Visit note: low table lifts for pallet stations

The customer runs assembly and test lines and repairs them with its own fitters. At each station a pallet must be lifted clear of the conveyor and set down again, with little height underneath. They want a guided pneumatic table cylinder: one face bolts down, the other carries the pallet nest.

What it must do:
- Travel 30 mm, driven both ways, at up to 200 mm/s.
- Lift 30 kg at 0.5 MPa, with the load's centre up to 30 mm off the axis. Line pressure can reach 1.0 MPa.
- Tilt no more than 0.2° under that load. Free twist about the lift axis stays within 0.15° each way.
- At either end of travel, stand a sideways push of 250 N on the table, 60 mm off the axis.

What it must fit:
- Closed height under 90 mm, within a 135 mm square.
- Under 2.5 kg, because fitters change units at arm's length.
- Four M8 threads on a 100 mm square in both mounting faces, with nothing standing proud of either.
- Two G1/8 air ports, both on one side that doesn't move.
- Both end positions must be readable with the magnetic switches in their stores, which slide into a 7.2 mm round groove with a 5.3 mm mouth. Small brackets go on the sides with M5 nuts.

Where it works: two shifts a day, 5 to 50 °C, in dust and fine grit. The air is filtered but not oiled. The line supplies valves, flow controls and guarding.

Their fitters want to replace worn guides and seals with hand tools, using parts that any supplier stocks.

We expect to sell 1,500 a year. It's a middle-priced product: cost matters, but a table that wears loose would lose us the account.

# The design

## What 30 kg off centre asks of the air

The load is 294 N and the moving parts add about 11 N. At 30 mm off the axis the load tilts the table with 294 × 0.030 = 8.8 N m. The guide resists this as a couple, and friction from that couple adds to the lift force.

With guide bands 18.4 mm between centres, each takes 8.8 / 0.0184 = 479 N. At a cautious friction of 0.2, the two cost 192 N. The lift therefore needs 294 + 11 + 192 = 497 N, before seals.

- Bore 32 gives 402 N at 0.5 MPa: too little.
- Bore 40 gives 628 N, which leaves 131 N for seals and acceleration.
- Bore 50 would push the rod cover's seat out into the holes for the anti-turn pins.

I take 40 mm. With a 25 mm rod, the return force is 383 N, and the load's weight helps.

## One height for both guide and cylinder

| Layout | At the brief's limits | Verdict |
|---|---|---|
| Table on a piston rod with a long rod bush | Plates 16, head 11.5, bumpers 8, stroke 30, bush 24, seal 4, gap 1.5: 95 mm | Too high |
| Cylinder between two guide rods | Fits the height, but three sliding rods need aligning and wiping | More to wear and repair |
| Piston fixed to the base; the barrel moves and is itself the guide | Cylinder and guide share one 62.3 mm sleeve: 78 mm | Chosen |

The sleeve is 90 mm outside and carries the table. It slides in a fixed body. Piston and rod have more room than the guide bands, and so do the pins in all but the tightest bushes, so side load goes to the bands first.

## Bands that never run off the sleeve

At full stroke the sleeve's lower edge is 39.2 mm above the mounting face. The body ends at 68.5 mm, so 29.3 mm of overlap remains. Two filled PTFE bands, 5.6 mm wide, start at 40.3 and 58.7 mm and stay covered, but for 0.3 mm under the sleeve's chamfer when the bumper gives 0.9 mm.

They are picked by thickness to leave 0.04 mm of play. That thickness is laser-marked on the body above the lifting port, so that fitters can pick stocked bands by micrometer. Over their 24 mm overall length that is 0.10° of tilt. Sleeve and body are both aluminium: a steel body would lose 90 × 11e-6 × 30 = 0.03 mm of that play at 50 °C.

The sideways push is worst at full stroke, 65 mm above the lower band: 250 × 65 / 18.4 = 883 N on the upper band. With the load tilting the table the same way, that becomes 883 + 479 = 1,362 N, or 2.7 MPa over 90 × 5.6 mm.

A nitrile wiper above the bands keeps grit out. The rising sleeve draws in about 70 litres of air a minute, so the room beneath it breathes through a 40 µm filter and a 6 mm hole.

## Two pins against twist

The push makes 250 × 0.060 = 15 N m. If one pin touches first, it takes up to 15 / 0.034 = 441 N. The bands must balance that force, which can bring the upper one to 1,362 + 441 × 21.9 / 18.4 = 1,887 N, or 3.7 MPa. Each 10 mm pin stands on a 17 mm collar, which shortens the bending length to 35.5 mm. At the 9.5 mm grinding relief, stress is 441 × 35.5 / 84 = 186 MPa. Quenched and tempered 42CrMo4 carries that once, but the relief's square corners are a notch: fatigue there must be calculated before release, and a radius added if needed.

Play in the wrapped bushes is 0.04 to 0.11 mm. With 0.01 mm more for the pin's own tolerance, the worst case gives 0.06 / 34 rad = 0.10° each way.

## Air through an 8 mm plate

Ports on the moving table would flex two hoses at every stroke. I put them in the body and feed the fixed rod through the base. Each port drops through a 3 mm riser into a 4.5 mm drilling, which slants inward to the rod. One rod passage opens in the crown and lifts; the other opens under the piston head and lowers.

The drilling is 61.4 mm long, 13.6 diameters, and can wander, so it is drilled through a jig bush and each unit is leak tested. Its thinnest roof is 0.9 mm, under the rod's O-ring seats. At 1 MPa that sees 4.5² / (2 × 0.9²) = 12.5 MPa.

## The last millimetre

A TPU bumper stands 2.5 mm proud at each end. At 200 mm/s the load brings 0.5 × 31 × 0.2² = 0.62 J, and the air keeps pushing. I estimate 0.9 mm of squeeze and 3.5 kN at 1 MPa, still to be tested. In a harder closing blow the sleeve lands flat on the base after 1.2 mm, before pins or neck are struck.

## Pieces and processes

At 1,500 a year an extrusion die pays, because the body has fourteen switch grooves and T-slots. The other metal pieces are machined.

| Piece | Material | Process and what it asks |
|---|---|---|
| Base plate | Aluminium 6061-T6 | Milled both faces, cross-drilled in a jig; straight passages |
| Body | Aluminium 6063-T6 | Extruded, bored, drilled, laser-marked; constant section below a turned neck |
| Table plate | Aluminium 6061-T6 | Milled both faces |
| Sleeve | Aluminium 6061-T6 | Turned from tube, drilled, honed, hard anodised; lead-in tapers for seals |
| Piston with rod | Aluminium 6061-T6 | Turned, drilled from both ends, hard anodised |
| Rod cover | Aluminium 6061-T6 | Turned |
| Guide pin | Alloy steel 42CrMo4 | Turned, ground, chromed; wheel run-out |
| Anchor disc | Free-cutting steel 11SMnPb30 | Turned, tapped, nickel plated |
| Bumper | TPU | Injection moulded; bead strips off the core |
| Wiper | Rubber NBR | Moulded; parting lines clear of the scraping edge |

Aluminium also settles the mass. The sleeve is about 0.74 kg; in steel it would be 0.74 × 7.85 / 2.7 = 2.2 kg.

Bands, wear ring, seals, O-rings, bushes, retaining ring, dowels, magnets, filter, plugs and M6 low-head screws are bought. There is no cable inside. Four magnets in the sleeve face the switch grooves on four sides.

## Going together and coming apart

1. Plug the base; fit its dowels and O-rings, then the pins with their discs at 12 N m.
2. Load the sleeve with bushes, magnets, piston and cover, and close it with the retaining ring.
3. Lower it over the pins. Turn the piston by its crown slot until it drops onto its dowel, then tighten the rod screws.
4. Slide the body, with bands, wiper and filter, over the sleeve and screw it down.
5. Fit the table and test for leaks.

For new bands or a wiper, the unit comes off the machine; the table and four body screws come out, and the body lifts off. Piston and rod seals need two more screws and the retaining ring.

## Check against the brief

| Target | Verdict |
|---|---|
| 30 mm, both ways | Met: 56 − 26 = 30 mm from bumper to piston head |
| 200 mm/s | To be tested, with the bumpers |
| 30 kg, 30 mm off centre, 0.5 MPa | To be tested: 497 N of 628 N, which leaves 131 N for seals and back pressure |
| 1.0 MPa | To be tested: each unit is leak tested |
| Tilt 0.2° | To be tested: play gives 0.10°, estimate under load 0.14° |
| Twist 0.15° | Met: 0.10° at worst |
| 250 N sideways | To be tested: pins at 186 MPa before the notch, but their seats must hold too: 441 × 54 = 23.8 N m, with 3 mm of base around them, is still to be worked out |
| Under 90 mm, in 135 mm square | Met: 78 mm, 120 mm square |
| Under 2.5 kg | Met: about 2.2 kg |
| M8, G1/8, flush faces | Met: four M8 on 100 mm in each face, both ports on one side of the body, screws sunk 0.2 mm and discs 0.1 mm |
| Switches, M5 brackets | Grooves met: 7.2 mm, mouth 5.3 mm; T-slots 8.4 mm for 8 mm nuts; switching distance to be tested |
| Two shifts, grit, 5 to 50 °C, unoiled air | To be tested: from 0.14° to 0.2° play may grow by only 0.025 mm, or 0.012 mm of wear on each band, which must set their change interval |
| Hand-tool repair, stocked guides and seals | Partly missed: hand tools do for bands and seals. The pressed pin bushes also need a small internal hand puller, which must go into the spares kit: a drift through the 11 mm hole above gets only 0.5 mm of rim. And the wiper is our own moulding. Will the customer take it from us as a spare? If not, before release the body must be redrawn for a catalogue wiper. The neck, 99 mm across, is already within 0.5 mm of the switch grooves, so a deeper wiper seat, the height and the mass must then be worked out. Bands are picked to the thickness marked on the body; whether the spread of stocked bands covers it is still to be checked |
| Middle price | Not costed; needed before the die is ordered |

Trade-offs I accept:
- A raised load sinks when air is lost, and the closing gap under the table needs the line's guard. The guard doesn't hold the load up, so our fitting sheet makes a pilot-operated check valve with a hand vent, screwed straight into the lifting port, a condition of use. The line supplies it with its other valves, and the lifting test includes it. It traps air, and with the table down the line's own valve keeps the lowering side under pressure. So fitters set the table down, shut off and exhaust the air supply, and open the vent before they loosen anything. Worn seals can still let the load creep down.
- With 30 kg at the table's edge, 60 mm out, the need rises to about 690 N, and 0.5 MPa no longer lifts it.
- Near the closed end the bands may yield enough for the pin bushes to share the tilt. At 0.14° they shift 17.3 × 0.0024 = 0.04 mm, all the play of a 0.08 mm fit. That wear stays open; pins 0.04 mm thinner would ease it and keep twist to 0.13°.
- Only 0.75 mm of metal separates the retaining ring's groove from each pin collar's room. Its bending under the 3.5 kN stop is an open sum; a slimmer collar and room would leave more metal.

The model doesn't yet have a seat for a catalogue wiper, or the laser mark for the bands.

design.py (build123d, millimetres) builds the pieces and their assembly, and ends with product, the parts list, where each made piece names the folder of its shop programs. Its other words: bodies: what moves as one, the first standing still; joins: how the copies of a body hold; joints: a tree, each at 0 in the pose drawn; flexible: thin and springy; stops: copies that meet at the end of a range; order: each copy with the way it comes from, and how far; show: about six seconds of the product at work; stands: false if it is held, hung or bolted down; mounted: what a wall, door or bench holds; carries: the load of its use; yearly: how many are made in a year; spec: the ratings, loads, sizes and flows of such a product; drives: what moves each axis; tools: tool points with their payload.

FILE: design.py
"""Low-profile pneumatic guide table: bore 40, stroke 30, double acting.

The piston and its rod stand on the base. The barrel moves: it is a thick sleeve that
runs in the extruded body and carries the table. Two pins keep it from turning.
Side load and tilt go into the body's two bands: pins, piston and rod all have more room than these.
Each piece has its Z along the lift; a name ending in _Z is a height above the base's outer face.
"""
from math import atan2, cos, degrees, hypot, radians, sin, tan

from build123d import *


# Cylinder
BORE = 40  # honed; bore, rod and sleeve are polished to Ra 0.2 after hard anodising
ROD_D = 25
STROKE = 30
EDGE = 0.5
SMALL_EDGE = 0.3
DRILL_POINT = 140
JIG_DRILL_POINT = 118
CENTRE_POINT = 60
FLAT_BOTTOM = 180
TAP_RUN = 3  # drilled past a blind thread

# Plates
PLATE_W = 120
PLATE_T = 8
CLOSED_HEIGHT = 78
MOUNT_PITCH = 100
MOUNT_THREAD = 8  # ISO 261 M8
MOUNT_THREAD_PITCH = 1.25
MOUNT_DRILL = 6.8
TABLE_REGISTER_DEPTH = 1.5  # centres the table on the sleeve
TABLE_REGISTER_PLAY = 0.05
PAD_H = 3  # pads on the base's inner face locate the rod and the pins
ROD_PAD_D = 30
PIN_PAD_D = 18
ROD_REGISTER_DEPTH = 3.2  # H7; the rod is centred in it before it meets its dowel

# Screws, DIN 7984 M6x16
SCREW_D = 6
SCREW_PITCH = 1
SCREW_L = 16
SCREW_HEAD_D = 10
SCREW_HEAD_H = 4
SCREW_KEY = 4
SCREW_KEY_DEPTH = 3
SCREW_KEY_CONE = (3.8, 0.7)  # diameter and depth of the socket's floor
SCREW_CLEAR_D = 6.6
SCREW_SINK_D = 11
SCREW_SINK_DEPTH = 4.2
SCREW_THREAD_DEPTH = 16
BODY_SCREW_PITCH = 74
ROD_SCREW_PITCH = 13

# Body extrusion
BODY_W = 114
BODY_L = 55.5
ARM_W = 57
ARM_LEAN = 10
ARM_CORNER_R = 2
BOSS_R = 6
BOSS_ROOT_R = 1
SWITCH_PITCH = 11
SWITCH_MOUTH = 5.3
SWITCH_D = 7.2
SWITCH_CENTRE_DEPTH = 3.7
TSLOT_PITCH = 40
TSLOT_MOUTH = 5.5
TSLOT_LIP = 3
TSLOT_W = 8.4  # takes an ISO 4032 M5 nut, 8 across flats and 4.7 thick
TSLOT_H = 5.2
DIE_R = 0.4
MARK_OFFSET = 12
MARK_DEPTH = 0.5

# Body bore and guide bands
SLEEVE_D = 90
SLEEVE_PLAY = 0.07  # 0.04 when anodised and polished; the bands are picked by thickness to give it
BODY_BORE = 91
BODY_RELIEF_D = 92  # leads the air under the sleeve to the breather
BODY_RELIEF_Z = 38.8
NECK_D = 99  # turned on the body's end, for the upper band and the wiper
BAND_T = 1.5
BAND_W = 5.6
BAND_END_PLAY = 0.1
BAND_GAP = 1.5
BANDS_Z = (40.3, 58.7)  # as far apart as the sleeve covers them at full stroke

# Wiper, NBR 80 Shore A
WIPER_GROOVE_D = 96
WIPER_RIM_BORE = 93  # the rim that keeps its foot in
WIPER_RIM_T = 1
WIPER_FOOT_BORE = 91.2
WIPER_FOOT_T = 2
WIPER_GRIP = 0.2  # its foot is so much larger than the groove
WIPER_H = 3.2
WIPER_ROOT_D = 92.6  # of the lip

# Ports (ISO 228 G1/8), breather and passages
PORT_PITCH = 38
PORT_Z = 18.5
PORT_THREAD = 9.73
PORT_THREAD_PITCH = 0.907
PORT_THREAD_DEPTH = 7.4
PORT_DRILL = 8.8
PORT_DEPTH = 11
BREATHER_Z = 36.5
FILTER_D = 8
FILTER_GRIP = 0.08
FILTER_T = 3
FILTER_SEAT_DEPTH = 3.2
MESH_PITCH = 0.9
MESH_WIRE = 0.25
MESH_T = 0.4
FILTER_BORE = 6.8
BREATHER_HOLE_D = 6  # passes 70 l/min at full speed
BREATHER_DEPTH = 19
PLUG_PITCH = 42
PLUG_D = 5  # M5 x 0.5, whose tap drill reaches the rod within 14 diameters
PLUG_THREAD_PITCH = 0.5
PLUG_L = 5
PLUG_KEY = 2.5
PLUG_KEY_DEPTH = 2
PLUG_SUNK = 0.5
PLUG_MOUTH_EDGE = 0.2
PLUG_THREAD_DEPTH = 7
PASSAGE_Z = 3.5
CROSS_PASSAGE_D = PLUG_D - PLUG_THREAD_PITCH  # one size from the plug to the rod
PASSAGE_D = 3
RISER_X = -48
FEED_OFFSET = 8  # the rod's two passages from its axis, clear of its screws' counterbores
FEED_D = 4.2
PASSAGE_RING = (4.5, 1.5)  # O-ring bore and cord
PASSAGE_SEAT_DEPTH = 1.15

# Pins against turning, and their discs
PIN_CIRCLE_R = 34
PIN_ANGLE = -60
PIN_D = 10
PIN_PLAY = 0.07  # 0.08 when chromed, in the bore that the pressed bush takes: twice the bands' play, and 0.07 degrees of turn each way
PIN_RELIEF_D = 9.5  # run-out for the grinding wheel
PIN_CENTRE_D = 4
COLLAR_D = 17  # stiffens the pin as far up as the bush allows
COLLAR_FLATS = 14
COLLAR_FLATS_L = 8
PILOT_D = 12  # ground, in a bored H7 hole
PILOT_PLAY = 0.02  # anodising takes 0.01 of it
PILOT_L = 2.5
PIN_LEAD = 1
STUD_D = 8
STUD_PITCH = 1
STUD_SUNK = 0.2
STUD_CHAMFER = 0.8
STUD_RELIEF_D = 6.6
RELIEF_W = 1.5
DISC_D = 25
DISC_T = 4.9
DISC_L = 7.9  # with its hub
HUB_D = 11.6
DISC_EDGE = 0.2
DISC_SEAT_D = 25.4
DISC_SEAT_DEPTH = 5
DISC_TURNS = (38, -57)  # where each disc's spanner holes come to rest
SPANNER_PITCH = 18
SPANNER_D = 4.5
SPANNER_DEPTH = 2.5
PIN_BUSH_D = 12  # ISO 3547 bush 10x12x8
PIN_BUSH_L = 8  # short, and level with the bands at mid-stroke, so that tilt does not cock it
BUSH_GRIP = 0.04  # a wrapped bush is so much larger than its seat
PIN_CLEAR_D = 11
COLLAR_ROOM_D = 19
VENT_TURN = 30  # from each pin to its return hole
VENT_W = 6
VENT_DEPTH = 2

# Sleeve
END_ROOM = 1.2  # under the sleeve, which lands flat on the base if the bumper is overloaded
CLEAR_ROOM = 1.5  # over the neck, the pins and their collars, which are never struck
COVER_SEAT_D = 45
SEAL_LEAD = 1.5  # length of the tapers that seals pass
SEAL_LEAD_ANGLE = 30
CLIP_Z = 13  # DIN 472 45 x 1.75 and its groove
CLIP_T = 1.75
CLIP_GROOVE_D = 47.5
CLIP_GROOVE_W = 1.85
CLIP_GROOVE_LEAD = 1  # taper behind the groove, for the cover's O-ring
CLIP_BACK = 4.3
CLIP_OFFSET = 1
CLIP_LUG = 6.2
CLIP_LUG_ANGLE = 22
CLIP_EYE_D = 2.5
BARREL_CORD = 2
BARREL_GROOVE_W = 2.8
TABLE_RING_BORE = 46
TABLE_GROOVE_DEPTH = 1.5
MAGNET_D = 8
MAGNET_L = 10
MAGNET_CIRCLE_R = 39
MAGNET_POCKET_D = 8.1
MAGNET_POCKET_DEPTH = 17  # both ends of the stroke lie within reach of a switch

# Rod cover
COVER_SHOULDER_Z = 22
COVER_PLAY = 0.1  # anodising takes 0.035 of it
COVER_NOSE_D = 31.5
COVER_NOSE_L = 2
COVER_RING_BORE = 41.5
COVER_GROOVE_D = 41.8
COVER_GROOVE_Z = 17.8
COVER_LAND_D = 25.6  # only the seal touches the rod, which is no guide
COVER_THROAT_D = 26
ROD_PLAY = 0.05  # f7 when anodised and polished
ROD_SEAL_Z = 16.5
ROD_SEAL_D = 31
ROD_SEAL_H = 3.5
ROD_SEAL_GROOVE_W = 4
LIP_SQUEEZE = 0.25
LIP_T = 0.8

# Piston
HEAD_D = 39.2
ROD_LEAD = 0.7
ROD_LEAD_RISE = 0.5
PISTON_SEAL_Z = 60.7  # mid-head, so that a thick flange backs each bumper
PISTON_SEAL_BORE = 31
PISTON_SEAL_W = 3.25
PISTON_SEAL_CROWN_W = 2.2
PISTON_SEAL_FOOT = 1.3
PISTON_SEAL_GROOVE_W = 3.5
CROWN_SQUEEZE = 0.55
WEAR_RING_Z = 57
WEAR_RING_W = 2.5
WEAR_RING_PLAY = 0.25  # 0.2 when anodised: it guards the bore, and bears only once the bands are worn
OUTLET_Z = 54.2  # side outlet under the head, beyond the reach of the rod seal
CROWN_SLOT = (16, 3, 2.5)  # length, width, depth; a straight driver clocks the piston by it

# Bumpers, 95 Shore A, alike on both faces; 30 kg at 200 mm/s and 1 MPa squeeze one by 0.9
BUMPER_BORE = 29
BUMPER_D = 36
BUMPER_T = 4
SPIGOT_L = 1.5
BEAD_BORE = 28  # snaps behind the lip of a spigot
BEAD_T = 0.7
BEAD_GROOVE_W = 0.8
BUMPER_NOTCH_W = 3

# Dowels, ISO 2338: diameter, length, length that stands out
DOWEL = (4, 8, 4)
ROD_DOWEL = (2.5, 6, 2)
DOWEL_PLAY = 0.1
BODY_DOWEL_PLAY = 0.02  # reamed, to centre the bands on the rod and the pins
ROD_DOWEL_PLAY = 0.3
DOWEL_GRIP = 0.02
DOWEL_END_ROOM = 0.5
BODY_DOWEL_AT = (44.5, 26.5)
ROD_DOWEL_AT = (6.2, 7.7)
TABLE_DOWEL_ANGLE = 45
REAM_STOCK = 0.2
REAM_RUN = 1  # drilled past a blind reamed seat


def polar(radius, angle):
    return (radius * cos(radians(angle)), radius * sin(radians(angle)))


def square(pitch):
    return [(x * pitch / 2, y * pitch / 2) for x, y in ((1, 1), (-1, 1), (-1, -1), (1, -1))]


def point_length(diameter, point=DRILL_POINT):
    return diameter / 2 * tan(radians(90 - point / 2))


# Sizes that follow from those above
TABLE_Z = CLOSED_HEIGHT - PLATE_T
SLEEVE_Z = PLATE_T + END_ROOM
SLEEVE_TOP_Z = TABLE_Z + TABLE_REGISTER_DEPTH
SLEEVE_L = SLEEVE_TOP_Z - SLEEVE_Z
TABLE_REGISTER_D = SLEEVE_D + TABLE_REGISTER_PLAY
PAD_Z = PLATE_T + PAD_H
ROD_Z = PAD_Z - ROD_REGISTER_DEPTH
COVER_FLANGE_Z = CLIP_Z + CLIP_GROOVE_W
COVER_Z = COVER_FLANGE_Z - COVER_NOSE_L
COVER_L = COVER_SHOULDER_Z + SPIGOT_L - COVER_Z
HEAD_Z = COVER_SHOULDER_Z + BUMPER_T + STROKE
CROWN_Z = SLEEVE_TOP_Z - BUMPER_T + SPIGOT_L
PISTON_L = CROWN_Z - ROD_Z
STUD_L = PAD_Z - STUD_SUNK
PIN_L = SLEEVE_TOP_Z - CLEAR_ROOM - PAD_Z
PIN_BUSH_Z = PAD_Z + PIN_L - PIN_LEAD - STROKE - PIN_BUSH_L
COLLAR_L = PIN_BUSH_Z - CLEAR_ROOM - PAD_Z
COLLAR_ROOM_DEPTH = PIN_BUSH_Z - SLEEVE_Z
NECK_TOP_Z = TABLE_Z - CLEAR_ROOM
BODY_FULL_L = NECK_TOP_Z - PLATE_T
WIPER_GROOVE_W = WIPER_FOOT_T + BAND_END_PLAY
WIPER_Z = NECK_TOP_Z - WIPER_RIM_T - WIPER_GROOVE_W
SEAL_LEAD_RISE = SEAL_LEAD * tan(radians(SEAL_LEAD_ANGLE))
BAND_GROOVE_D = SLEEVE_D + 2 * BAND_T
BAND_GROOVE_W = BAND_W + BAND_END_PLAY
WEAR_GROOVE_D = BORE - 2 * BAND_T - WEAR_RING_PLAY
WEAR_GROOVE_W = WEAR_RING_W + BAND_END_PLAY
TABLE_GROOVE_D = TABLE_RING_BORE + 2 * BARREL_CORD
TABLE_GROOVE_BORE = TABLE_GROOVE_D - 2 * BARREL_GROOVE_W
PASSAGE_SEAT_D = PASSAGE_RING[0] + 2 * PASSAGE_RING[1]
PASSAGE_SLANT = degrees(atan2(PLUG_PITCH / 2 - FEED_OFFSET, PLATE_W / 2))
PASSAGE_L = hypot(PLUG_PITCH / 2 - FEED_OFFSET, PLATE_W / 2)
RISER_Y = FEED_OFFSET - RISER_X * tan(radians(PASSAGE_SLANT))

EXTEND, RETRACT = SIDES = (1, -1)  # the side of Y on which each air way lies
MOUNT_HOLES = square(MOUNT_PITCH)
BODY_SCREWS = square(BODY_SCREW_PITCH)
ROD_SCREWS = [(side * ROD_SCREW_PITCH / 2, 0) for side in SIDES]
TABLE_SCREWS = [polar(PIN_CIRCLE_R, angle) for angle in range(0, 360, 90)]
MAGNETS = [polar(MAGNET_CIRCLE_R, angle) for angle in range(0, 360, 90)]
PINS = [polar(PIN_CIRCLE_R, PIN_ANGLE + angle) for angle in (0, 180)]
PADS = [((0, 0), ROD_PAD_D), *((pin, PIN_PAD_D) for pin in PINS)]
VENTS = [polar(PIN_CIRCLE_R, PIN_ANGLE + VENT_TURN + angle) for angle in (0, 180)]
PORTS = [(side * PORT_PITCH / 2, PORT_Z - PLATE_T) for side in SIDES]  # (y, z) on the body
BREATHER = (RETRACT * PORT_PITCH / 2, BREATHER_Z - PLATE_T)
SPANNER_HOLES = [(side * SPANNER_PITCH / 2, 0) for side in SIDES]
RISERS = [(RISER_X, side * RISER_Y) for side in SIDES]
FEEDS = [(0, side * FEED_OFFSET) for side in SIDES]
BODY_DOWELS = [BODY_DOWEL_AT, (-BODY_DOWEL_AT[1], -BODY_DOWEL_AT[0])]  # the body fits one way only
TABLE_DOWEL_AT = polar(PIN_CIRCLE_R, TABLE_DOWEL_ANGLE)
PASSAGE_MOUTHS = [Plane((-PLATE_W / 2, side * PLUG_PITCH / 2, PASSAGE_Z), x_dir=(0, 0, 1), z_dir=(*polar(1, 180 - side * PASSAGE_SLANT), 0)) for side in SIDES]

UP = (Align.CENTER, Align.CENTER, Align.MIN)
DOWN = (Align.CENTER, Align.CENTER, Align.MAX)


# Places and cutters for hole features; a place has its Z pointing out of the metal
def from_top(points, z):
    return [Pos(x, y, z) for x, y in points]


def from_below(points, z=0):
    return [Pos(x, y, z) * Rot(180, 0, 0) for x, y in points]


def from_side(x, points):
    return [Pos(x, y, z) * Rot(0, -90, 0) for y, z in points]


def drilling(*steps, mouth=0, point=DRILL_POINT):
    """The room of a hole: (diameter, depth) steps, a chamfered mouth and the drill's point."""
    first, last = steps[0], steps[-1]
    outline = [(0, 1), (first[0] / 2 + mouth + 1, 1), (first[0] / 2, -mouth)] if mouth else [(0, 1), (first[0] / 2, 1)]
    for (diameter, depth), (smaller, _) in zip(steps, steps[1:]):
        outline += [(diameter / 2, -depth), (smaller / 2, -depth)]
    outline += [(last[0] / 2, -last[1]), (0, -last[1] - point_length(last[0], point))]
    with BuildPart(mode=Mode.PRIVATE) as room:
        with BuildSketch(Plane.XZ):
            Polygon(*outline, align=None)
        revolve(axis=Axis.Z)
    return room.part


def screw_thread():
    return drilling((SCREW_D, SCREW_THREAD_DEPTH), (SCREW_D - SCREW_PITCH, SCREW_THREAD_DEPTH + TAP_RUN), mouth=SMALL_EDGE)


def screw_sink():
    return drilling((SCREW_SINK_D, SCREW_SINK_DEPTH), (SCREW_CLEAR_D, PLATE_T), mouth=SMALL_EDGE)


def dowel_seat(dowel):
    diameter, length, proud = dowel
    return drilling((diameter - DOWEL_GRIP, length - proud), (diameter - REAM_STOCK, length - proud + REAM_RUN), mouth=SMALL_EDGE)


def dowel_hole(dowel, play):
    diameter, _, proud = dowel
    return drilling((diameter + play, proud + DOWEL_END_ROOM), mouth=SMALL_EDGE)


def reamed_dowel_hole(dowel, play):
    diameter, _, proud = dowel
    return drilling((diameter + play, proud + DOWEL_END_ROOM), (diameter - REAM_STOCK, proud + DOWEL_END_ROOM + REAM_RUN), mouth=SMALL_EDGE)


def ring(bore, outside, height, z=0):
    with BuildPart(mode=Mode.PRIVATE) as plain:
        with BuildSketch(Plane.XY.offset(z)):
            Circle(outside / 2)
            Circle(bore / 2, mode=Mode.SUBTRACT)
        extrude(amount=height)
    return plain.part


# Made pieces
def plate_blank():
    with BuildPart(mode=Mode.PRIVATE) as plate:
        Box(PLATE_W, PLATE_W, PLATE_T, align=UP)
        chamfer(plate.edges().filter_by(Axis.Z), EDGE)
        chamfer(plate.edges().filter_by(Plane.XY), EDGE)
        with Locations(*MOUNT_HOLES):
            Hole(MOUNT_THREAD / 2)
        chamfer(plate.edges().filter_by(GeomType.CIRCLE), SMALL_EDGE)
    return plate.part


def make_base_plate():
    with BuildPart() as base:
        add(plate_blank())
        # Outer face: sunk screws and the seats of the discs
        with Locations(from_below(BODY_SCREWS + ROD_SCREWS)):
            add(screw_sink(), mode=Mode.SUBTRACT)
        with Locations(from_below(PINS)):
            add(drilling((DISC_SEAT_D, DISC_SEAT_DEPTH), mouth=SMALL_EDGE, point=FLAT_BOTTOM), mode=Mode.SUBTRACT)
        # Inner face: pads with the rod's register and the pins' pilot holes, and the dowels
        for point, diameter in PADS:
            with Locations((*point, PLATE_T)):
                Cylinder(diameter / 2, PAD_H, align=UP)
        chamfer(base.edges().group_by(Axis.Z)[-1], SMALL_EDGE)
        with Locations((0, 0, PAD_Z)):
            add(drilling((ROD_D, ROD_REGISTER_DEPTH), mouth=SMALL_EDGE, point=FLAT_BOTTOM), mode=Mode.SUBTRACT)
        with Locations(from_top(PINS, PAD_Z)):
            add(drilling((PILOT_D, PAD_Z), mouth=EDGE), mode=Mode.SUBTRACT)
        with Locations(from_top(BODY_DOWELS, PLATE_T)):
            add(dowel_seat(DOWEL), mode=Mode.SUBTRACT)
        with Locations((*ROD_DOWEL_AT, ROD_Z)):
            add(dowel_seat(ROD_DOWEL), mode=Mode.SUBTRACT)
        # Two slanted passages, tapped for their plugs
        with Locations(PASSAGE_MOUTHS):
            add(drilling((PLUG_D, PLUG_THREAD_DEPTH), (CROSS_PASSAGE_D, PASSAGE_L), mouth=PLUG_MOUTH_EDGE, point=JIG_DRILL_POINT), mode=Mode.SUBTRACT)
        # Risers with O-ring seats, under the body and under the rod
        for points, z in ((RISERS, PLATE_T), (FEEDS, ROD_Z)):
            with Locations(from_top(points, z)):
                add(drilling((PASSAGE_SEAT_D, PASSAGE_SEAT_DEPTH), (PASSAGE_D, z - PASSAGE_Z)), mode=Mode.SUBTRACT)
    return base.part


def make_table_plate():
    with BuildPart() as table:
        add(plate_blank())
        # The sleeve's register, dowel and sunk screws
        with Locations(from_below([(0, 0)])):
            add(drilling((TABLE_REGISTER_D, TABLE_REGISTER_DEPTH), mouth=SMALL_EDGE, point=FLAT_BOTTOM), mode=Mode.SUBTRACT)
        with Locations(from_below([TABLE_DOWEL_AT], TABLE_REGISTER_DEPTH)):
            add(dowel_hole(DOWEL, DOWEL_PLAY), mode=Mode.SUBTRACT)
        with Locations(from_top(TABLE_SCREWS, PLATE_T)):
            add(screw_sink(), mode=Mode.SUBTRACT)
    return table.part


def body_outline():
    """The outside of the extrusion: four arms, four screw bosses, switch grooves and T-slots."""
    face, boss = BODY_W / 2, BODY_SCREW_PITCH / 2 + BOSS_R
    root = ARM_W / 2 + (face - boss) * tan(radians(ARM_LEAN))
    with BuildSketch(mode=Mode.PRIVATE) as outline:
        RectangleRounded(2 * boss, 2 * boss, BOSS_R)
        with PolarLocations(0, 4):
            Polygon((boss, -root), (face, -ARM_W / 2), (face, ARM_W / 2), (boss, root), align=None)
        for corner, radius in (((face, ARM_W / 2), ARM_CORNER_R), ((boss, root), BOSS_ROOT_R)):
            fillet([v for v in outline.vertices() if abs(hypot(v.X, v.Y) - hypot(*corner)) < 0.01], radius)
        rounded = [Vector(v) for v in outline.vertices()]
        # Round grooves for magnetic switches on all four sides
        with PolarLocations(face - SWITCH_CENTRE_DEPTH, 4), GridLocations(0, SWITCH_PITCH, 1, 2):
            Circle(SWITCH_D / 2, mode=Mode.SUBTRACT)
            Rectangle(SWITCH_D, SWITCH_MOUTH, align=(Align.MIN, Align.CENTER), mode=Mode.SUBTRACT)
        # T-slots on the three sides without ports
        with PolarLocations(face - TSLOT_LIP, 3, start_angle=-90, angular_range=270), GridLocations(0, TSLOT_PITCH, 1, 2):
            Rectangle(TSLOT_H, TSLOT_W, align=(Align.MAX, Align.CENTER), mode=Mode.SUBTRACT)
            Rectangle(TSLOT_LIP, TSLOT_MOUTH, align=(Align.MIN, Align.CENTER), mode=Mode.SUBTRACT)
        fillet([v for v in outline.vertices() if Vector(v) not in rounded], DIE_R)
        # A fine V groove along the port side and along the upper side
        with Locations((-face, MARK_OFFSET), (MARK_OFFSET, -face)):
            RegularPolygon(MARK_DEPTH, 4, mode=Mode.SUBTRACT)
    return outline.sketch


def make_body():
    relief_r, bore_r, relief_l = BODY_RELIEF_D / 2, BODY_BORE / 2, BODY_RELIEF_Z - PLATE_T
    rim_r, wiper_z = WIPER_RIM_BORE / 2, WIPER_Z - PLATE_T
    with BuildPart() as body:
        extrude(body_outline(), amount=BODY_L)
        # Neck, and the bore with its relief and the grooves of guide bands and wiper
        Cylinder(NECK_D / 2, BODY_FULL_L, align=UP)
        chamfer(body.edges().group_by(Axis.Z)[-1], SMALL_EDGE)
        with BuildSketch(Plane.XZ):
            Polygon((0, 0), (relief_r + EDGE, 0), (relief_r, EDGE), (relief_r, relief_l), (bore_r, relief_l + EDGE), (bore_r, wiper_z), (rim_r, wiper_z),
                    (rim_r, BODY_FULL_L - SMALL_EDGE), (rim_r + SMALL_EDGE, BODY_FULL_L), (0, BODY_FULL_L), align=None)
        revolve(axis=Axis.Z, mode=Mode.SUBTRACT)
        for z in BANDS_Z:
            add(ring(SLEEVE_D, BAND_GROOVE_D, BAND_GROOVE_W, z - PLATE_T), mode=Mode.SUBTRACT)
        add(ring(SLEEVE_D, WIPER_GROOVE_D, WIPER_GROOVE_W, wiper_z), mode=Mode.SUBTRACT)
        # Ports and breather
        with Locations(from_side(-BODY_W / 2, PORTS)):
            add(drilling((PORT_THREAD, PORT_THREAD_DEPTH), (PORT_DRILL, PORT_DEPTH), mouth=SMALL_EDGE), mode=Mode.SUBTRACT)
        with Locations(from_side(-BODY_W / 2, [BREATHER])):
            add(drilling((FILTER_D, FILTER_SEAT_DEPTH), (BREATHER_HOLE_D, BREATHER_DEPTH), mouth=SMALL_EDGE), mode=Mode.SUBTRACT)
        # Base end: threads, dowel holes and the risers to the ports
        with Locations(from_below(BODY_SCREWS)):
            add(screw_thread(), mode=Mode.SUBTRACT)
        with Locations(from_below(BODY_DOWELS)):
            add(reamed_dowel_hole(DOWEL, BODY_DOWEL_PLAY), mode=Mode.SUBTRACT)
        with Locations(from_below(RISERS)):
            add(drilling((PASSAGE_D, PORT_Z - PLATE_T)), mode=Mode.SUBTRACT)
    return body.part


def make_sleeve():
    outer_r, bore_r, seat_r, seat_l = (SLEEVE_D - SLEEVE_PLAY) / 2, BORE / 2, COVER_SEAT_D / 2, COVER_SHOULDER_Z - SLEEVE_Z
    groove_end = COVER_FLANGE_Z - SLEEVE_Z
    with BuildPart() as sleeve:
        with BuildSketch(Plane.XZ):
            Polygon((seat_r + SEAL_LEAD_RISE, 0), (outer_r - EDGE, 0), (outer_r, EDGE),
                    (outer_r, SLEEVE_L - EDGE), (outer_r - EDGE, SLEEVE_L), (bore_r + EDGE, SLEEVE_L), (bore_r, SLEEVE_L - EDGE),
                    (bore_r, seat_l + SEAL_LEAD), (bore_r + SEAL_LEAD_RISE, seat_l), (seat_r, seat_l),
                    (seat_r, groove_end + CLIP_GROOVE_LEAD), (seat_r + EDGE, groove_end), (seat_r, groove_end), (seat_r, SEAL_LEAD), align=None)
        revolve(axis=Axis.Z)
        add(ring(BORE, CLIP_GROOVE_D, CLIP_GROOVE_W, CLIP_Z - SLEEVE_Z), mode=Mode.SUBTRACT)
        # Lower end: pin holes with their bush seats, and the magnets' pockets
        with Locations(from_below(PINS)):
            add(drilling((COLLAR_ROOM_D, COLLAR_ROOM_DEPTH), mouth=SMALL_EDGE, point=FLAT_BOTTOM), mode=Mode.SUBTRACT)
        with Locations(from_below(PINS, COLLAR_ROOM_DEPTH)):
            add(drilling((PIN_BUSH_D, PIN_BUSH_L), (PIN_CLEAR_D, SLEEVE_L), mouth=EDGE), mode=Mode.SUBTRACT)
        with Locations(from_below(MAGNETS)):
            add(drilling((MAGNET_POCKET_D, MAGNET_POCKET_DEPTH), mouth=SMALL_EDGE, point=FLAT_BOTTOM), mode=Mode.SUBTRACT)
        # Each pin hole breathes through a channel under the table and a return hole
        with Locations(*VENTS):
            Hole(PIN_CLEAR_D / 2)
        with BuildSketch(Plane.XY.offset(SLEEVE_L)):
            for pin, vent in zip(PINS, VENTS):
                SlotCenterPoint((Vector(pin) + Vector(vent)) / 2, vent, VENT_W)
        extrude(amount=-VENT_DEPTH, mode=Mode.SUBTRACT)
        # Upper end: O-ring groove, threads and dowel for the table
        add(ring(TABLE_GROOVE_BORE, TABLE_GROOVE_D, TABLE_GROOVE_DEPTH, SLEEVE_L - TABLE_GROOVE_DEPTH), mode=Mode.SUBTRACT)
        with Locations(from_top(TABLE_SCREWS, SLEEVE_L)):
            add(screw_thread(), mode=Mode.SUBTRACT)
        with Locations((*TABLE_DOWEL_AT, SLEEVE_L)):
            add(dowel_seat(DOWEL), mode=Mode.SUBTRACT)
    return sleeve.part


def bumper_spigot(z):
    """The outline of the lipped spigot that holds a bumper, from its seat at z upward."""
    root, lip = BEAD_BORE / 2, BUMPER_BORE / 2
    return [(root, z), (root, z + BEAD_GROOVE_W), (lip, z + BEAD_GROOVE_W), (lip, z + SPIGOT_L - SMALL_EDGE), (lip - SMALL_EDGE, z + SPIGOT_L)]


def make_piston():
    rod_r, head_r, rod_l, seat_z = (ROD_D - ROD_PLAY) / 2, HEAD_D / 2, HEAD_Z - ROD_Z, PISTON_L - SPIGOT_L
    with BuildPart() as piston:
        with BuildSketch(Plane.XZ):
            Polygon((0, 0), (rod_r - ROD_LEAD_RISE, 0), (rod_r, ROD_LEAD), (rod_r, rod_l), (head_r - SMALL_EDGE, rod_l), (head_r, rod_l + SMALL_EDGE),
                    (head_r, seat_z - SMALL_EDGE), (head_r - SMALL_EDGE, seat_z), *bumper_spigot(seat_z), (0, PISTON_L), align=None)
        revolve(axis=Axis.Z)
        # Grooves for seal and wear ring
        add(ring(PISTON_SEAL_BORE, BORE, PISTON_SEAL_GROOVE_W, PISTON_SEAL_Z - ROD_Z), mode=Mode.SUBTRACT)
        add(ring(WEAR_GROOVE_D, BORE, WEAR_GROOVE_W, WEAR_RING_Z - ROD_Z), mode=Mode.SUBTRACT)
        # One passage opens in the crown, the other sideways under the head
        with Locations((0, EXTEND * FEED_OFFSET)):
            Hole(FEED_D / 2)
        with Locations(from_below([(0, RETRACT * FEED_OFFSET)])):
            add(drilling((FEED_D, OUTLET_Z + PASSAGE_D / 2 - ROD_Z)), mode=Mode.SUBTRACT)
        with Locations(Plane((0, RETRACT * ROD_D / 2, OUTLET_Z - ROD_Z), z_dir=(0, RETRACT, 0))):
            add(drilling((PASSAGE_D, ROD_D / 2 - FEED_OFFSET), point=JIG_DRILL_POINT), mode=Mode.SUBTRACT)
        with BuildSketch(Plane.XY.offset(PISTON_L)):
            SlotOverall(*CROWN_SLOT[:2])
        extrude(amount=-CROWN_SLOT[2], mode=Mode.SUBTRACT)
        # Foot: threads and dowel hole
        with Locations(from_below(ROD_SCREWS)):
            add(screw_thread(), mode=Mode.SUBTRACT)
        with Locations(from_below([ROD_DOWEL_AT])):
            add(dowel_hole(ROD_DOWEL, ROD_DOWEL_PLAY), mode=Mode.SUBTRACT)
    return piston.part


def make_rod_cover():
    outer_r, nose_r, nose_l = (COVER_SEAT_D - COVER_PLAY) / 2, COVER_NOSE_D / 2, COVER_NOSE_L
    land_r, throat_r, seal_z = COVER_LAND_D / 2, COVER_THROAT_D / 2, ROD_SEAL_Z - COVER_Z
    seat_z = COVER_L - SPIGOT_L
    with BuildPart() as cover:
        with BuildSketch(Plane.XZ):
            Polygon((land_r + EDGE, 0), (nose_r - SMALL_EDGE, 0), (nose_r, SMALL_EDGE), (nose_r, nose_l),
                    (outer_r - SMALL_EDGE, nose_l), (outer_r, nose_l + SMALL_EDGE), (outer_r, seat_z - SMALL_EDGE), (outer_r - SMALL_EDGE, seat_z), *bumper_spigot(seat_z),
                    (throat_r + SMALL_EDGE, COVER_L), (throat_r, COVER_L - SMALL_EDGE), (throat_r, seal_z), (land_r, seal_z), (land_r, EDGE), align=None)
        revolve(axis=Axis.Z)
        # Grooves for rod seal and O-ring
        add(ring(ROD_D, ROD_SEAL_D, ROD_SEAL_GROOVE_W, seal_z), mode=Mode.SUBTRACT)
        add(ring(COVER_GROOVE_D, COVER_SEAT_D, BARREL_GROOVE_W, COVER_GROOVE_Z - COVER_Z), mode=Mode.SUBTRACT)
    return cover.part


def make_guide_pin():
    """Its collar bears at z = 0; the pilot and the M8 x 1 stud point down."""
    pin_r, stud_r, pilot_r, collar_r = (PIN_D - PIN_PLAY) / 2, STUD_D / 2, (PILOT_D - PILOT_PLAY) / 2, COLLAR_D / 2
    with BuildPart() as pin:
        with BuildSketch(Plane.XZ):
            Polygon((0, -STUD_L), (stud_r - STUD_CHAMFER, -STUD_L), (stud_r, STUD_CHAMFER - STUD_L), (stud_r, -PILOT_L),
                    (pilot_r - SMALL_EDGE, -PILOT_L), (pilot_r, SMALL_EDGE - PILOT_L), (pilot_r, 0),
                    (collar_r - SMALL_EDGE, 0), (collar_r, SMALL_EDGE), (collar_r, COLLAR_L - SMALL_EDGE), (collar_r - SMALL_EDGE, COLLAR_L),
                    (pin_r, COLLAR_L), (pin_r, PIN_L - PIN_LEAD), (pin_r - EDGE, PIN_L), (0, PIN_L), align=None)
        revolve(axis=Axis.Z)
        add(ring(STUD_RELIEF_D, PIN_D, RELIEF_W, -PILOT_L - RELIEF_W), mode=Mode.SUBTRACT)
        add(ring(PIN_RELIEF_D, COLLAR_D, RELIEF_W, COLLAR_L), mode=Mode.SUBTRACT)
        # Two flats hold the pin while its disc is tightened; the tip has a 60 degree centre
        with Locations((0, 0, COLLAR_L / 2)), PolarLocations(COLLAR_FLATS / 2, 2):
            Box(COLLAR_D, COLLAR_D, COLLAR_FLATS_L, align=(Align.MIN, Align.CENTER, Align.CENTER), mode=Mode.SUBTRACT)
        with Locations((0, 0, PIN_L)):
            Cone(0, PIN_CENTRE_D / 2, point_length(PIN_CENTRE_D, CENTRE_POINT), align=DOWN, mode=Mode.SUBTRACT)
    return pin.part


def make_anchor_disc():
    """A round nut for a pin spanner; its outer face is at z = 0, and its hub reaches through the base."""
    bore_r, hub_r, disc_r = STUD_D / 2, HUB_D / 2, DISC_D / 2
    with BuildPart() as disc:
        with BuildSketch(Plane.XZ) as section:
            Polygon((bore_r, 0), (disc_r, 0), (disc_r, DISC_T), (hub_r, DISC_T), (hub_r, DISC_L), (bore_r, DISC_L), align=None)
            chamfer([v for v in section.vertices() if Vector(v) != Vector(hub_r, DISC_T)], DISC_EDGE)
        revolve(axis=Axis.Z)
        with Locations(from_below(SPANNER_HOLES)):
            add(drilling((SPANNER_D, SPANNER_DEPTH), mouth=DISC_EDGE), mode=Mode.SUBTRACT)
    return disc.part


def make_bumper():
    with BuildPart() as bumper:
        add(ring(BEAD_BORE, BUMPER_D, BUMPER_T))
        with Locations((0, 0, BUMPER_T / 2)):
            Cylinder(BUMPER_BORE / 2, BUMPER_T - 2 * BEAD_T, mode=Mode.SUBTRACT)
        # Notches through both beads let the air past while the bumper is seated
        with Locations((0, 0, 0), (0, 0, BUMPER_T - BEAD_T)), PolarLocations((BEAD_BORE + BUMPER_D) / 4, 4, start_angle=45):
            Box(BUMPER_D - BEAD_BORE, BUMPER_NOTCH_W, BEAD_T, align=UP, mode=Mode.SUBTRACT)
    return bumper.part


def wiper_inside():
    """The outline of the wiper's bore, from its heel up to the scraping edge."""
    heel, edge = WIPER_FOOT_BORE / 2, SLEEVE_D / 2 - LIP_SQUEEZE
    return [(heel, 0), (heel, WIPER_FOOT_T / 2), (edge, WIPER_H - SMALL_EDGE), (edge, WIPER_H)]


def make_wiper():  # in its free shape
    outer_r, root_r = (WIPER_GROOVE_D + WIPER_GRIP) / 2, WIPER_ROOT_D / 2
    with BuildPart() as wiper:
        with BuildSketch(Plane.XZ):
            Polygon((outer_r, 0), (outer_r, WIPER_FOOT_T), (root_r, WIPER_FOOT_T), (SLEEVE_D / 2 - LIP_SQUEEZE + LIP_T, WIPER_H),
                    *reversed(wiper_inside()), align=None)
        revolve(axis=Axis.Z)
    return wiper.part


# Bought pieces; seals have their free shape, so they reach into what squeezes them
def make_screw():
    with BuildPart() as screw:
        Cylinder(SCREW_HEAD_D / 2, SCREW_HEAD_H, align=UP)
        Cylinder(SCREW_D / 2, SCREW_L, align=DOWN)
        fillet(screw.edges().sort_by(Axis.Z)[-1], EDGE)
        chamfer(screw.edges().sort_by(Axis.Z)[0], EDGE)
        with BuildSketch(Plane.XY.offset(SCREW_HEAD_H)):
            RegularPolygon(SCREW_KEY / 2, 6, major_radius=False)
        extrude(amount=-SCREW_KEY_DEPTH, mode=Mode.SUBTRACT)
        with Locations((0, 0, SCREW_HEAD_H - SCREW_KEY_DEPTH)):
            Cone(0, SCREW_KEY_CONE[0] / 2, SCREW_KEY_CONE[1], align=DOWN, mode=Mode.SUBTRACT)
        with Locations((0, 0, SCREW_HEAD_H)):
            Cone(SCREW_KEY / 2 - EDGE, SCREW_KEY / 2 + EDGE, 2 * EDGE, align=DOWN, mode=Mode.SUBTRACT)
    return screw.part


def make_plug():
    with BuildPart() as plug:
        Cylinder(PLUG_D / 2, PLUG_L, align=DOWN)
        chamfer(plug.edges().filter_by(GeomType.CIRCLE), SMALL_EDGE)
        with BuildSketch():
            RegularPolygon(PLUG_KEY / 2, 6, major_radius=False)
        extrude(amount=-PLUG_KEY_DEPTH, mode=Mode.SUBTRACT)
    return plug.part


def make_round(diameter, length, edge):
    """A dowel or magnet."""
    with BuildPart() as piece:
        Cylinder(diameter / 2, length, align=UP)
        chamfer(piece.edges().filter_by(GeomType.CIRCLE), edge)
    return piece.part


def make_breather_filter():
    """A rim that is pressed into the body, with wire mesh across its outer end."""
    count, opening = int(FILTER_BORE / MESH_PITCH), MESH_PITCH - MESH_WIRE
    meshes = [place for place in GridLocations(MESH_PITCH, MESH_PITCH, count, count) if place.position.length < (FILTER_BORE - MESH_PITCH) / 2]
    with BuildPart() as screen:
        add(make_round(FILTER_D + FILTER_GRIP, FILTER_T, SMALL_EDGE))
        Cylinder(FILTER_BORE / 2, FILTER_T - MESH_T, align=UP, mode=Mode.SUBTRACT)
        with Locations(meshes):
            Box(opening, opening, FILTER_T, align=UP, mode=Mode.SUBTRACT)
    return screen.part


def make_bush(bore, outside, length):  # without its seam and lining
    with BuildPart() as bush:
        add(ring(bore, outside + BUSH_GRIP, length))
        chamfer(bush.edges().filter_by(GeomType.CIRCLE), SMALL_EDGE)
    return bush.part


def make_split_band(bore, width):
    with BuildPart() as band:
        add(ring(bore, bore + 2 * BAND_T, width))
        Box(bore, BAND_GAP, width, align=(Align.MIN, Align.CENTER, Align.MIN), mode=Mode.SUBTRACT)
    return band.part


def make_o_ring(bore, cord):
    with BuildPart() as o_ring:
        Torus((bore + cord) / 2, cord / 2)
    return o_ring.part


def make_piston_seal():
    """A broad foot, recessed flanks that hold grease, and a round crown; its middle is at z = 0."""
    depth = (BORE - PISTON_SEAL_BORE) / 2 + CROWN_SQUEEZE
    with BuildPart() as seal:
        with BuildSketch(Plane.XZ):
            with Locations((PISTON_SEAL_BORE / 2, 0)):
                Rectangle(PISTON_SEAL_FOOT, PISTON_SEAL_W, align=(Align.MIN, Align.CENTER))
                Rectangle(depth - PISTON_SEAL_CROWN_W / 2, PISTON_SEAL_CROWN_W, align=(Align.MIN, Align.CENTER))
            with Locations((PISTON_SEAL_BORE / 2 + depth - PISTON_SEAL_CROWN_W / 2, 0)):
                Circle(PISTON_SEAL_CROWN_W / 2)
        revolve(axis=Axis.Z)
    return seal.part


def make_rod_seal():
    """A U-cup with its heel on z = 0 and its lips spread toward the pressure."""
    inner, outer, heel = ROD_D / 2, ROD_SEAL_D / 2, ROD_SEAL_H / 2
    with BuildPart() as seal:
        with BuildSketch(Plane.XZ):
            Polygon((inner, 0), (outer, 0), (outer, heel), (outer + LIP_SQUEEZE, ROD_SEAL_H), (outer + LIP_SQUEEZE - LIP_T, ROD_SEAL_H),
                    ((inner + outer) / 2, heel), (inner - LIP_SQUEEZE + LIP_T, ROD_SEAL_H), (inner - LIP_SQUEEZE, ROD_SEAL_H), (inner, heel), align=None)
        revolve(axis=Axis.Z)
    return seal.part


def make_retaining_ring():
    outer = CLIP_GROOVE_D / 2
    eyes = [polar(outer - CLIP_LUG / 2 - EDGE, side * CLIP_LUG_ANGLE) for side in SIDES]
    with BuildPart() as clip:
        with BuildSketch():
            Circle(outer)
            with Locations((CLIP_OFFSET, 0)):
                Circle(outer - CLIP_BACK + CLIP_OFFSET, mode=Mode.SUBTRACT)
            Polygon((0, 0), polar(2 * outer, -CLIP_LUG_ANGLE), polar(2 * outer, CLIP_LUG_ANGLE), align=None, mode=Mode.SUBTRACT)
            with Locations(*eyes):
                Circle(CLIP_LUG / 2 - EDGE)
                Circle(CLIP_EYE_D / 2, mode=Mode.SUBTRACT)
        extrude(amount=CLIP_T)
    return clip.part


AXIS_HEIGHT = PLATE_W / 2
LYING = Location((0, 0, AXIS_HEIGHT), (-90, 0, 0))


def at(z, point=(0, 0)):
    return LYING * Pos(*point, z)


def spot(x, y, z):
    return [round(v, 2) for v in at(z, (x, y)).position]

if __name__ == "__main__":
    screw, plug, pin, disc, bumper = make_screw(), make_plug(), make_guide_pin(), make_anchor_disc(), make_bumper()
    dowel = make_round(*DOWEL[:2], SMALL_EDGE)
    magnet = make_round(MAGNET_D, MAGNET_L, SMALL_EDGE)
    pin_bush = make_bush(PIN_D, PIN_BUSH_D, PIN_BUSH_L)
    band = make_split_band(SLEEVE_D, BAND_W)
    passage_ring = make_o_ring(*PASSAGE_RING)
    assembly = Compound(children=[
        at(0) * make_base_plate(),  # Base plate-1
        at(PLATE_T) * make_body(),  # Body-1
        *[LYING * place * screw for place in from_below(BODY_SCREWS, SCREW_SINK_DEPTH)],  # Body screw
        *[at(PLATE_T + DOWEL[2] - DOWEL[1], point) * dowel for point in BODY_DOWELS],  # Dowel
        *[at(z) * band for z in BANDS_Z],  # Guide band
        at(WIPER_Z) * make_wiper(),  # Wiper-1
        at(BREATHER_Z, (FILTER_SEAT_DEPTH - BODY_W / 2, RETRACT * PORT_PITCH / 2)) * Rot(0, -90, 0) * make_breather_filter(),  # Breather filter-1
        *[LYING * mouth.location * Pos(0, 0, -PLUG_SUNK) * plug for mouth in PASSAGE_MOUTHS],  # Passage plug
        *[at(PLATE_T - PASSAGE_SEAT_DEPTH / 2, point) * passage_ring for point in RISERS],  # Passage O-ring
        *[at(ROD_Z - PASSAGE_SEAT_DEPTH / 2, point) * passage_ring for point in FEEDS],  # Passage O-ring
        *[at(PAD_Z, point) * pin for point in PINS],  # Guide pin
        *[at(DISC_SEAT_DEPTH - DISC_T, point) * Rot(0, 0, turn) * disc for point, turn in zip(PINS, DISC_TURNS)],  # Anchor disc
        at(ROD_Z) * make_piston(),  # Piston-1
        at(ROD_Z + ROD_DOWEL[2] - ROD_DOWEL[1], ROD_DOWEL_AT) * make_round(*ROD_DOWEL[:2], SMALL_EDGE),  # Rod dowel-1
        *[LYING * place * screw for place in from_below(ROD_SCREWS, SCREW_SINK_DEPTH)],  # Rod screw
        at(PISTON_SEAL_Z + PISTON_SEAL_GROOVE_W / 2) * make_piston_seal(),  # Piston seal-1
        at(WEAR_RING_Z) * make_split_band(WEAR_GROOVE_D, WEAR_RING_W),  # Wear ring-1
        at(CROWN_Z - SPIGOT_L) * bumper,  # Bumper-1
        at(SLEEVE_Z) * make_sleeve(),  # Sleeve-1
        *[at(PIN_BUSH_Z, point) * pin_bush for point in PINS],  # Pin bush
        *[at(SLEEVE_Z + MAGNET_POCKET_DEPTH - MAGNET_L, point) * magnet for point in MAGNETS],  # Magnet
        at(COVER_Z) * make_rod_cover(),  # Rod cover-1
        at(ROD_SEAL_Z) * make_rod_seal(),  # Rod seal-1
        at(COVER_GROOVE_Z + BARREL_GROOVE_W / 2) * make_o_ring(COVER_RING_BORE, BARREL_CORD),  # Cover O-ring-1
        at(COVER_SHOULDER_Z) * bumper,  # Bumper-2
        at(COVER_FLANGE_Z - CLIP_T) * make_retaining_ring(),  # Retaining ring-1
        at(SLEEVE_TOP_Z - TABLE_GROOVE_DEPTH / 2) * make_o_ring(TABLE_RING_BORE, BARREL_CORD),  # Table O-ring-1
        at(SLEEVE_TOP_Z + DOWEL[2] - DOWEL[1], TABLE_DOWEL_AT) * dowel,  # Dowel-3
        at(TABLE_Z) * make_table_plate(),  # Table plate-1
        *[at(CLOSED_HEIGHT - SCREW_SINK_DEPTH, point) * screw for point in TABLE_SCREWS],  # Table screw
    ])


def copies(name, count):
    return [f"{name}-{n + 1}" for n in range(count)]


def put(names, way, travel):
    return {"put": names if isinstance(names, list) else [names], "from": way, "travel": travel}


TABLE_SIDE, BASE_SIDE, PORT_SIDE = [0, 1, 0], [0, -1, 0], [-1, 0, 0]
ANODISED = "matt anodised aluminium"
NITRILE = {"material": "rubber NBR", "finish": "black rubber"}
LOW_HEAD_SCREW = {"bought": "DIN 7984 M6x16 low head socket cap screw, 8.8, nickel plated", "material": "steel", "finish": "nickel", "grams": 5,
                  "threads": [{"male": True, "d": SCREW_D, "pitch": SCREW_PITCH, "from": [0, 0, 0], "to": [0, 0, -SCREW_L]}]}

# Supply: filtered air at 0.1 to 1.0 MPa from the host's 5/2 valve, rated at 0.5 MPa. The unit has no electric
# part and no cable; the magnets work the switches that a user may slide into the body's grooves.
# It has no brake, so a raised load sinks when air is lost; the host guards the closing gap under the table.
product = {
    "name": "Pneumatic guide table, bore 40, stroke 30",
    "yearly": 1500,
    "pieces": {
        "Base plate": {"folder": "base_plate", "material": "aluminium 6061-T6", "finish": ANODISED},
        "Body": {"folder": "body", "material": "aluminium 6063-T6", "finish": ANODISED},
        "Table plate": {"folder": "table_plate", "material": "aluminium 6061-T6", "finish": ANODISED},
        "Sleeve": {"folder": "sleeve", "material": "aluminium 6061-T6", "finish": "hard anodised aluminium"},
        "Piston": {"folder": "piston", "material": "aluminium 6061-T6", "finish": "hard anodised aluminium"},
        "Rod cover": {"folder": "rod_cover", "material": "aluminium 6061-T6", "finish": ANODISED},
        "Guide pin": {"folder": "guide_pin", "material": "alloy steel 42CrMo4", "finish": "chrome",
                      "threads": [{"male": True, "d": STUD_D, "pitch": STUD_PITCH, "from": [0, 0, -PILOT_L - RELIEF_W], "to": [0, 0, -STUD_L]}]},
        "Anchor disc": {"folder": "anchor_disc", "material": "free-cutting steel 11SMnPb30", "finish": "nickel",
                        "threads": [{"male": False, "d": STUD_D, "pitch": STUD_PITCH, "from": [0, 0, 0], "to": [0, 0, DISC_L]}]},
        "Bumper": {"folder": "bumper", "material": "TPU", "finish": "#d9b45a plastic"},
        "Wiper": {"folder": "wiper", **NITRILE},
        "Body screw": LOW_HEAD_SCREW,
        "Rod screw": LOW_HEAD_SCREW,
        "Table screw": LOW_HEAD_SCREW,
        "Passage plug": {"bought": "fine-pitch socket set screw M5x0.5x5, flat point, 45H", "material": "steel", "finish": "blackened steel", "grams": 0.6,
                         "threads": [{"male": True, "d": PLUG_D, "pitch": PLUG_THREAD_PITCH, "from": [0, 0, 0], "to": [0, 0, -PLUG_L]}]},
        "Dowel": {"bought": "ISO2338 4x8"},
        "Rod dowel": {"bought": "ISO2338 2.5x6"},
        "Magnet": {"bought": "MAGNET 8x10"},
        "Passage O-ring": {"bought": "ORING 4.5x1.5", **NITRILE},
        "Cover O-ring": {"bought": "ORING 41.5x2", **NITRILE},
        "Table O-ring": {"bought": "ORING 46x2", **NITRILE},
        "Piston seal": {"bought": "double-acting pneumatic piston seal 40x31x3.25, NBR 70", "grams": 1.7, **NITRILE},
        "Rod seal": {"bought": "pneumatic U-cup rod seal 25x31x3.5, NBR 70", "grams": 0.9, **NITRILE},
        "Guide band": {"bought": "split guide ring 90x93x5.6, filled PTFE, thickness graded to 0.01", "material": "PTFE", "finish": "#5a4632 plastic", "grams": 5.6, "flexible": True},
        "Wear ring": {"bought": "split piston guide ring 40x37x2.5, POM", "material": "acetal (POM)", "finish": "white plastic", "grams": 0.6, "flexible": True},
        "Pin bush": {"bought": "ISO 3547 wrapped bronze bush 10x12x8, PTFE lined", "material": "bronze", "finish": "bronze", "grams": 2.2},
        "Retaining ring": {"bought": "DIN 472 internal circlip 45x1.75", "material": "spring steel", "finish": "blackened steel", "grams": 6, "flexible": True},
        "Breather filter": {"bought": "press-in vent filter 8x3, rimmed, 40 um wire gauze behind a guard mesh", "material": "stainless steel 304", "finish": "blackened steel", "grams": 0.4},
    },
    "bodies": {
        "base": ["Base plate-1", "Body-1", "Piston-1"],
        "table": ["Table plate-1", "Sleeve-1", "Rod cover-1", "Rod seal-1", "Cover O-ring-1", "Bumper-2", "Retaining ring-1",
                  "Table O-ring-1", "Dowel-3", *copies("Pin bush", 2), *copies("Magnet", 4), *copies("Table screw", 4)],
    },
    "joins": [
        *[[name, "Base plate-1", "press"] for name in [*copies("Dowel", 2), "Rod dowel-1"]],
        *[[name, "Sleeve-1", "press"] for name in ["Dowel-3", *copies("Pin bush", 2)]],
        *[[name, "Sleeve-1", "glue"] for name in copies("Magnet", 4)],
        ["Bumper-1", "Piston-1", "snap"],
        ["Bumper-2", "Rod cover-1", "snap"],
        ["Breather filter-1", "Body-1", "press"],
    ],
    "joints": [{"name": "lift", "type": "slide", "on": "base", "moves": "table", "at": spot(0, 0, HEAD_Z), "axis": TABLE_SIDE, "range": [0, STROKE]}],
    "stops": [{"joint": "lift", "at": 0, "between": ["Table plate-1", "Bumper-1"]},
              {"joint": "lift", "at": STROKE, "between": ["Bumper-2", "Piston-1"]}],
    # Outward force at 0.5 and 1.0 MPa, before friction; inward it is only 383 and 766 N
    "drives": [{"joint": "lift", "by": ["Piston-1", "Sleeve-1"], "rated": 628, "peak": 1257, "speed": 200, "brake": False}],
    "tools": [{"on": "Table plate-1", "at": spot(0, 0, CLOSED_HEIGHT), "payload_kg": 30}],
    "carries": [{"on": ["Table plate-1"], "newtons": 300, "way": BASE_SIDE}],
    "stands": False,
    "mounted": ["Base plate-1"],
    # Pilots and dowels locate pins, rod and body, so each is tightened at its step: the discs to 12 N m, the screws to 6.
    # The piston is clocked by the slot in its crown; until it is, the dowel keeps its foot off the two O-rings.
    # Seals, bands, wiper, bore, rod and sleeve take 4 g of lithium grease, which also keeps the O-rings in their seats.
    # Seals, bands, wiper and circlip are sprung into their grooves
    "order": [
        {"put": ["Base plate-1"]},
        *[put(name, [mouth.z_dir.X, 0, -mouth.z_dir.Y], 15) for name, mouth in zip(copies("Passage plug", 2), PASSAGE_MOUTHS)],
        put([*copies("Dowel", 2), "Rod dowel-1"], TABLE_SIDE, 15),
        put(copies("Passage O-ring", 4), TABLE_SIDE, 15),
        put(copies("Guide pin", 2), TABLE_SIDE, 25),
        put(copies("Anchor disc", 2), BASE_SIDE, 15),
        {"group": "piston", "steps": [
            {"put": ["Piston-1"]},
            put("Wear ring-1", TABLE_SIDE, 20),
            put("Piston seal-1", TABLE_SIDE, 15),
            put("Bumper-1", TABLE_SIDE, 15)]},
        {"group": "cover", "steps": [
            {"put": ["Rod cover-1"]},
            put("Rod seal-1", TABLE_SIDE, 15),
            put("Cover O-ring-1", TABLE_SIDE, 15),
            put("Bumper-2", TABLE_SIDE, 15)]},
        {"group": "cylinder", "steps": [
            {"put": ["Sleeve-1"]},
            put(copies("Pin bush", 2), BASE_SIDE, 25),
            put(copies("Magnet", 4), BASE_SIDE, 15),
            put("Dowel-3", TABLE_SIDE, 15),
            put("@piston", BASE_SIDE, 75),
            put("@cover", BASE_SIDE, 30),
            put("Retaining ring-1", BASE_SIDE, 20)]},
        put("@cylinder", TABLE_SIDE, 70),
        put(copies("Rod screw", 2), BASE_SIDE, 30),
        {"group": "body", "steps": [
            {"put": ["Body-1"]},
            put("Guide band-1", TABLE_SIDE, 35),
            put("Guide band-2", TABLE_SIDE, 20),
            put("Wiper-1", TABLE_SIDE, 15),
            put("Breather filter-1", PORT_SIDE, 15)]},
        put("@body", TABLE_SIDE, 80),
        put(copies("Body screw", 4), BASE_SIDE, 30),
        put("Table O-ring-1", TABLE_SIDE, 15),
        put("Table plate-1", TABLE_SIDE, 20),
        put(copies("Table screw", 4), TABLE_SIDE, 30),
    ],
    "show": [{"move": {"lift": STROKE}, "seconds": 1.5}, {"move": {"lift": STROKE}, "seconds": 0.8}, {"move": {"lift": 0}, "seconds": 1.5},
             {"move": {"lift": STROKE}, "seconds": 0.7}, {"move": {"lift": STROKE}, "seconds": 0.8}, {"move": {"lift": 0}, "seconds": 0.7}],
    "spec": {
        "size": [PLATE_W, CLOSED_HEIGHT, PLATE_W],
        "grams": 2050,
        "mates": [["Body-1", "G1/8"], ["Base plate-1", "M8"], ["Table plate-1", "M8"], ["Base plate-1", "holes 100"], ["Table plate-1", "holes 100"]],
        "work": [{"drive": "lift", "by": "fluid", "out": "lift", "travel": STROKE, "newtons": 300, "rated": 628}],
        "loads": [{"in": "Sleeve-1", "bar": 10},
                  {"on": "Table plate-1", "newtons": 300, "way": BASE_SIDE, "at": spot(PIN_CIRCLE_R, 0, CLOSED_HEIGHT)},
                  {"on": "Table plate-1", "newtons": 250, "way": [0, 0, 1], "at": spot(PLATE_W / 2, 0, TABLE_Z)}],
        "flows": [
            {"of": "air", "bar": 10, "bore": 2.5, "open": {"lift": STROKE},
             "in": spot(2 - BODY_W / 2, EXTEND * PORT_PITCH / 2, PORT_Z), "out": spot(0, EXTEND * FEED_OFFSET, CROWN_Z - 2)},
            {"of": "air", "bar": 10, "bore": 2.5, "open": {"lift": 0},
             "in": spot(2 - BODY_W / 2, RETRACT * PORT_PITCH / 2, PORT_Z), "out": spot(0, RETRACT * (ROD_D + BORE) / 4, OUTLET_Z - 2)},
            {"of": "air", "bar": 0, "bore": 5, "open": {"lift": STROKE},
             "in": spot(2 * FILTER_T - BODY_W / 2, RETRACT * PORT_PITCH / 2, BREATHER_Z), "out": spot(-PIN_CIRCLE_R, 0, PORT_Z)},
        ],
    },
}
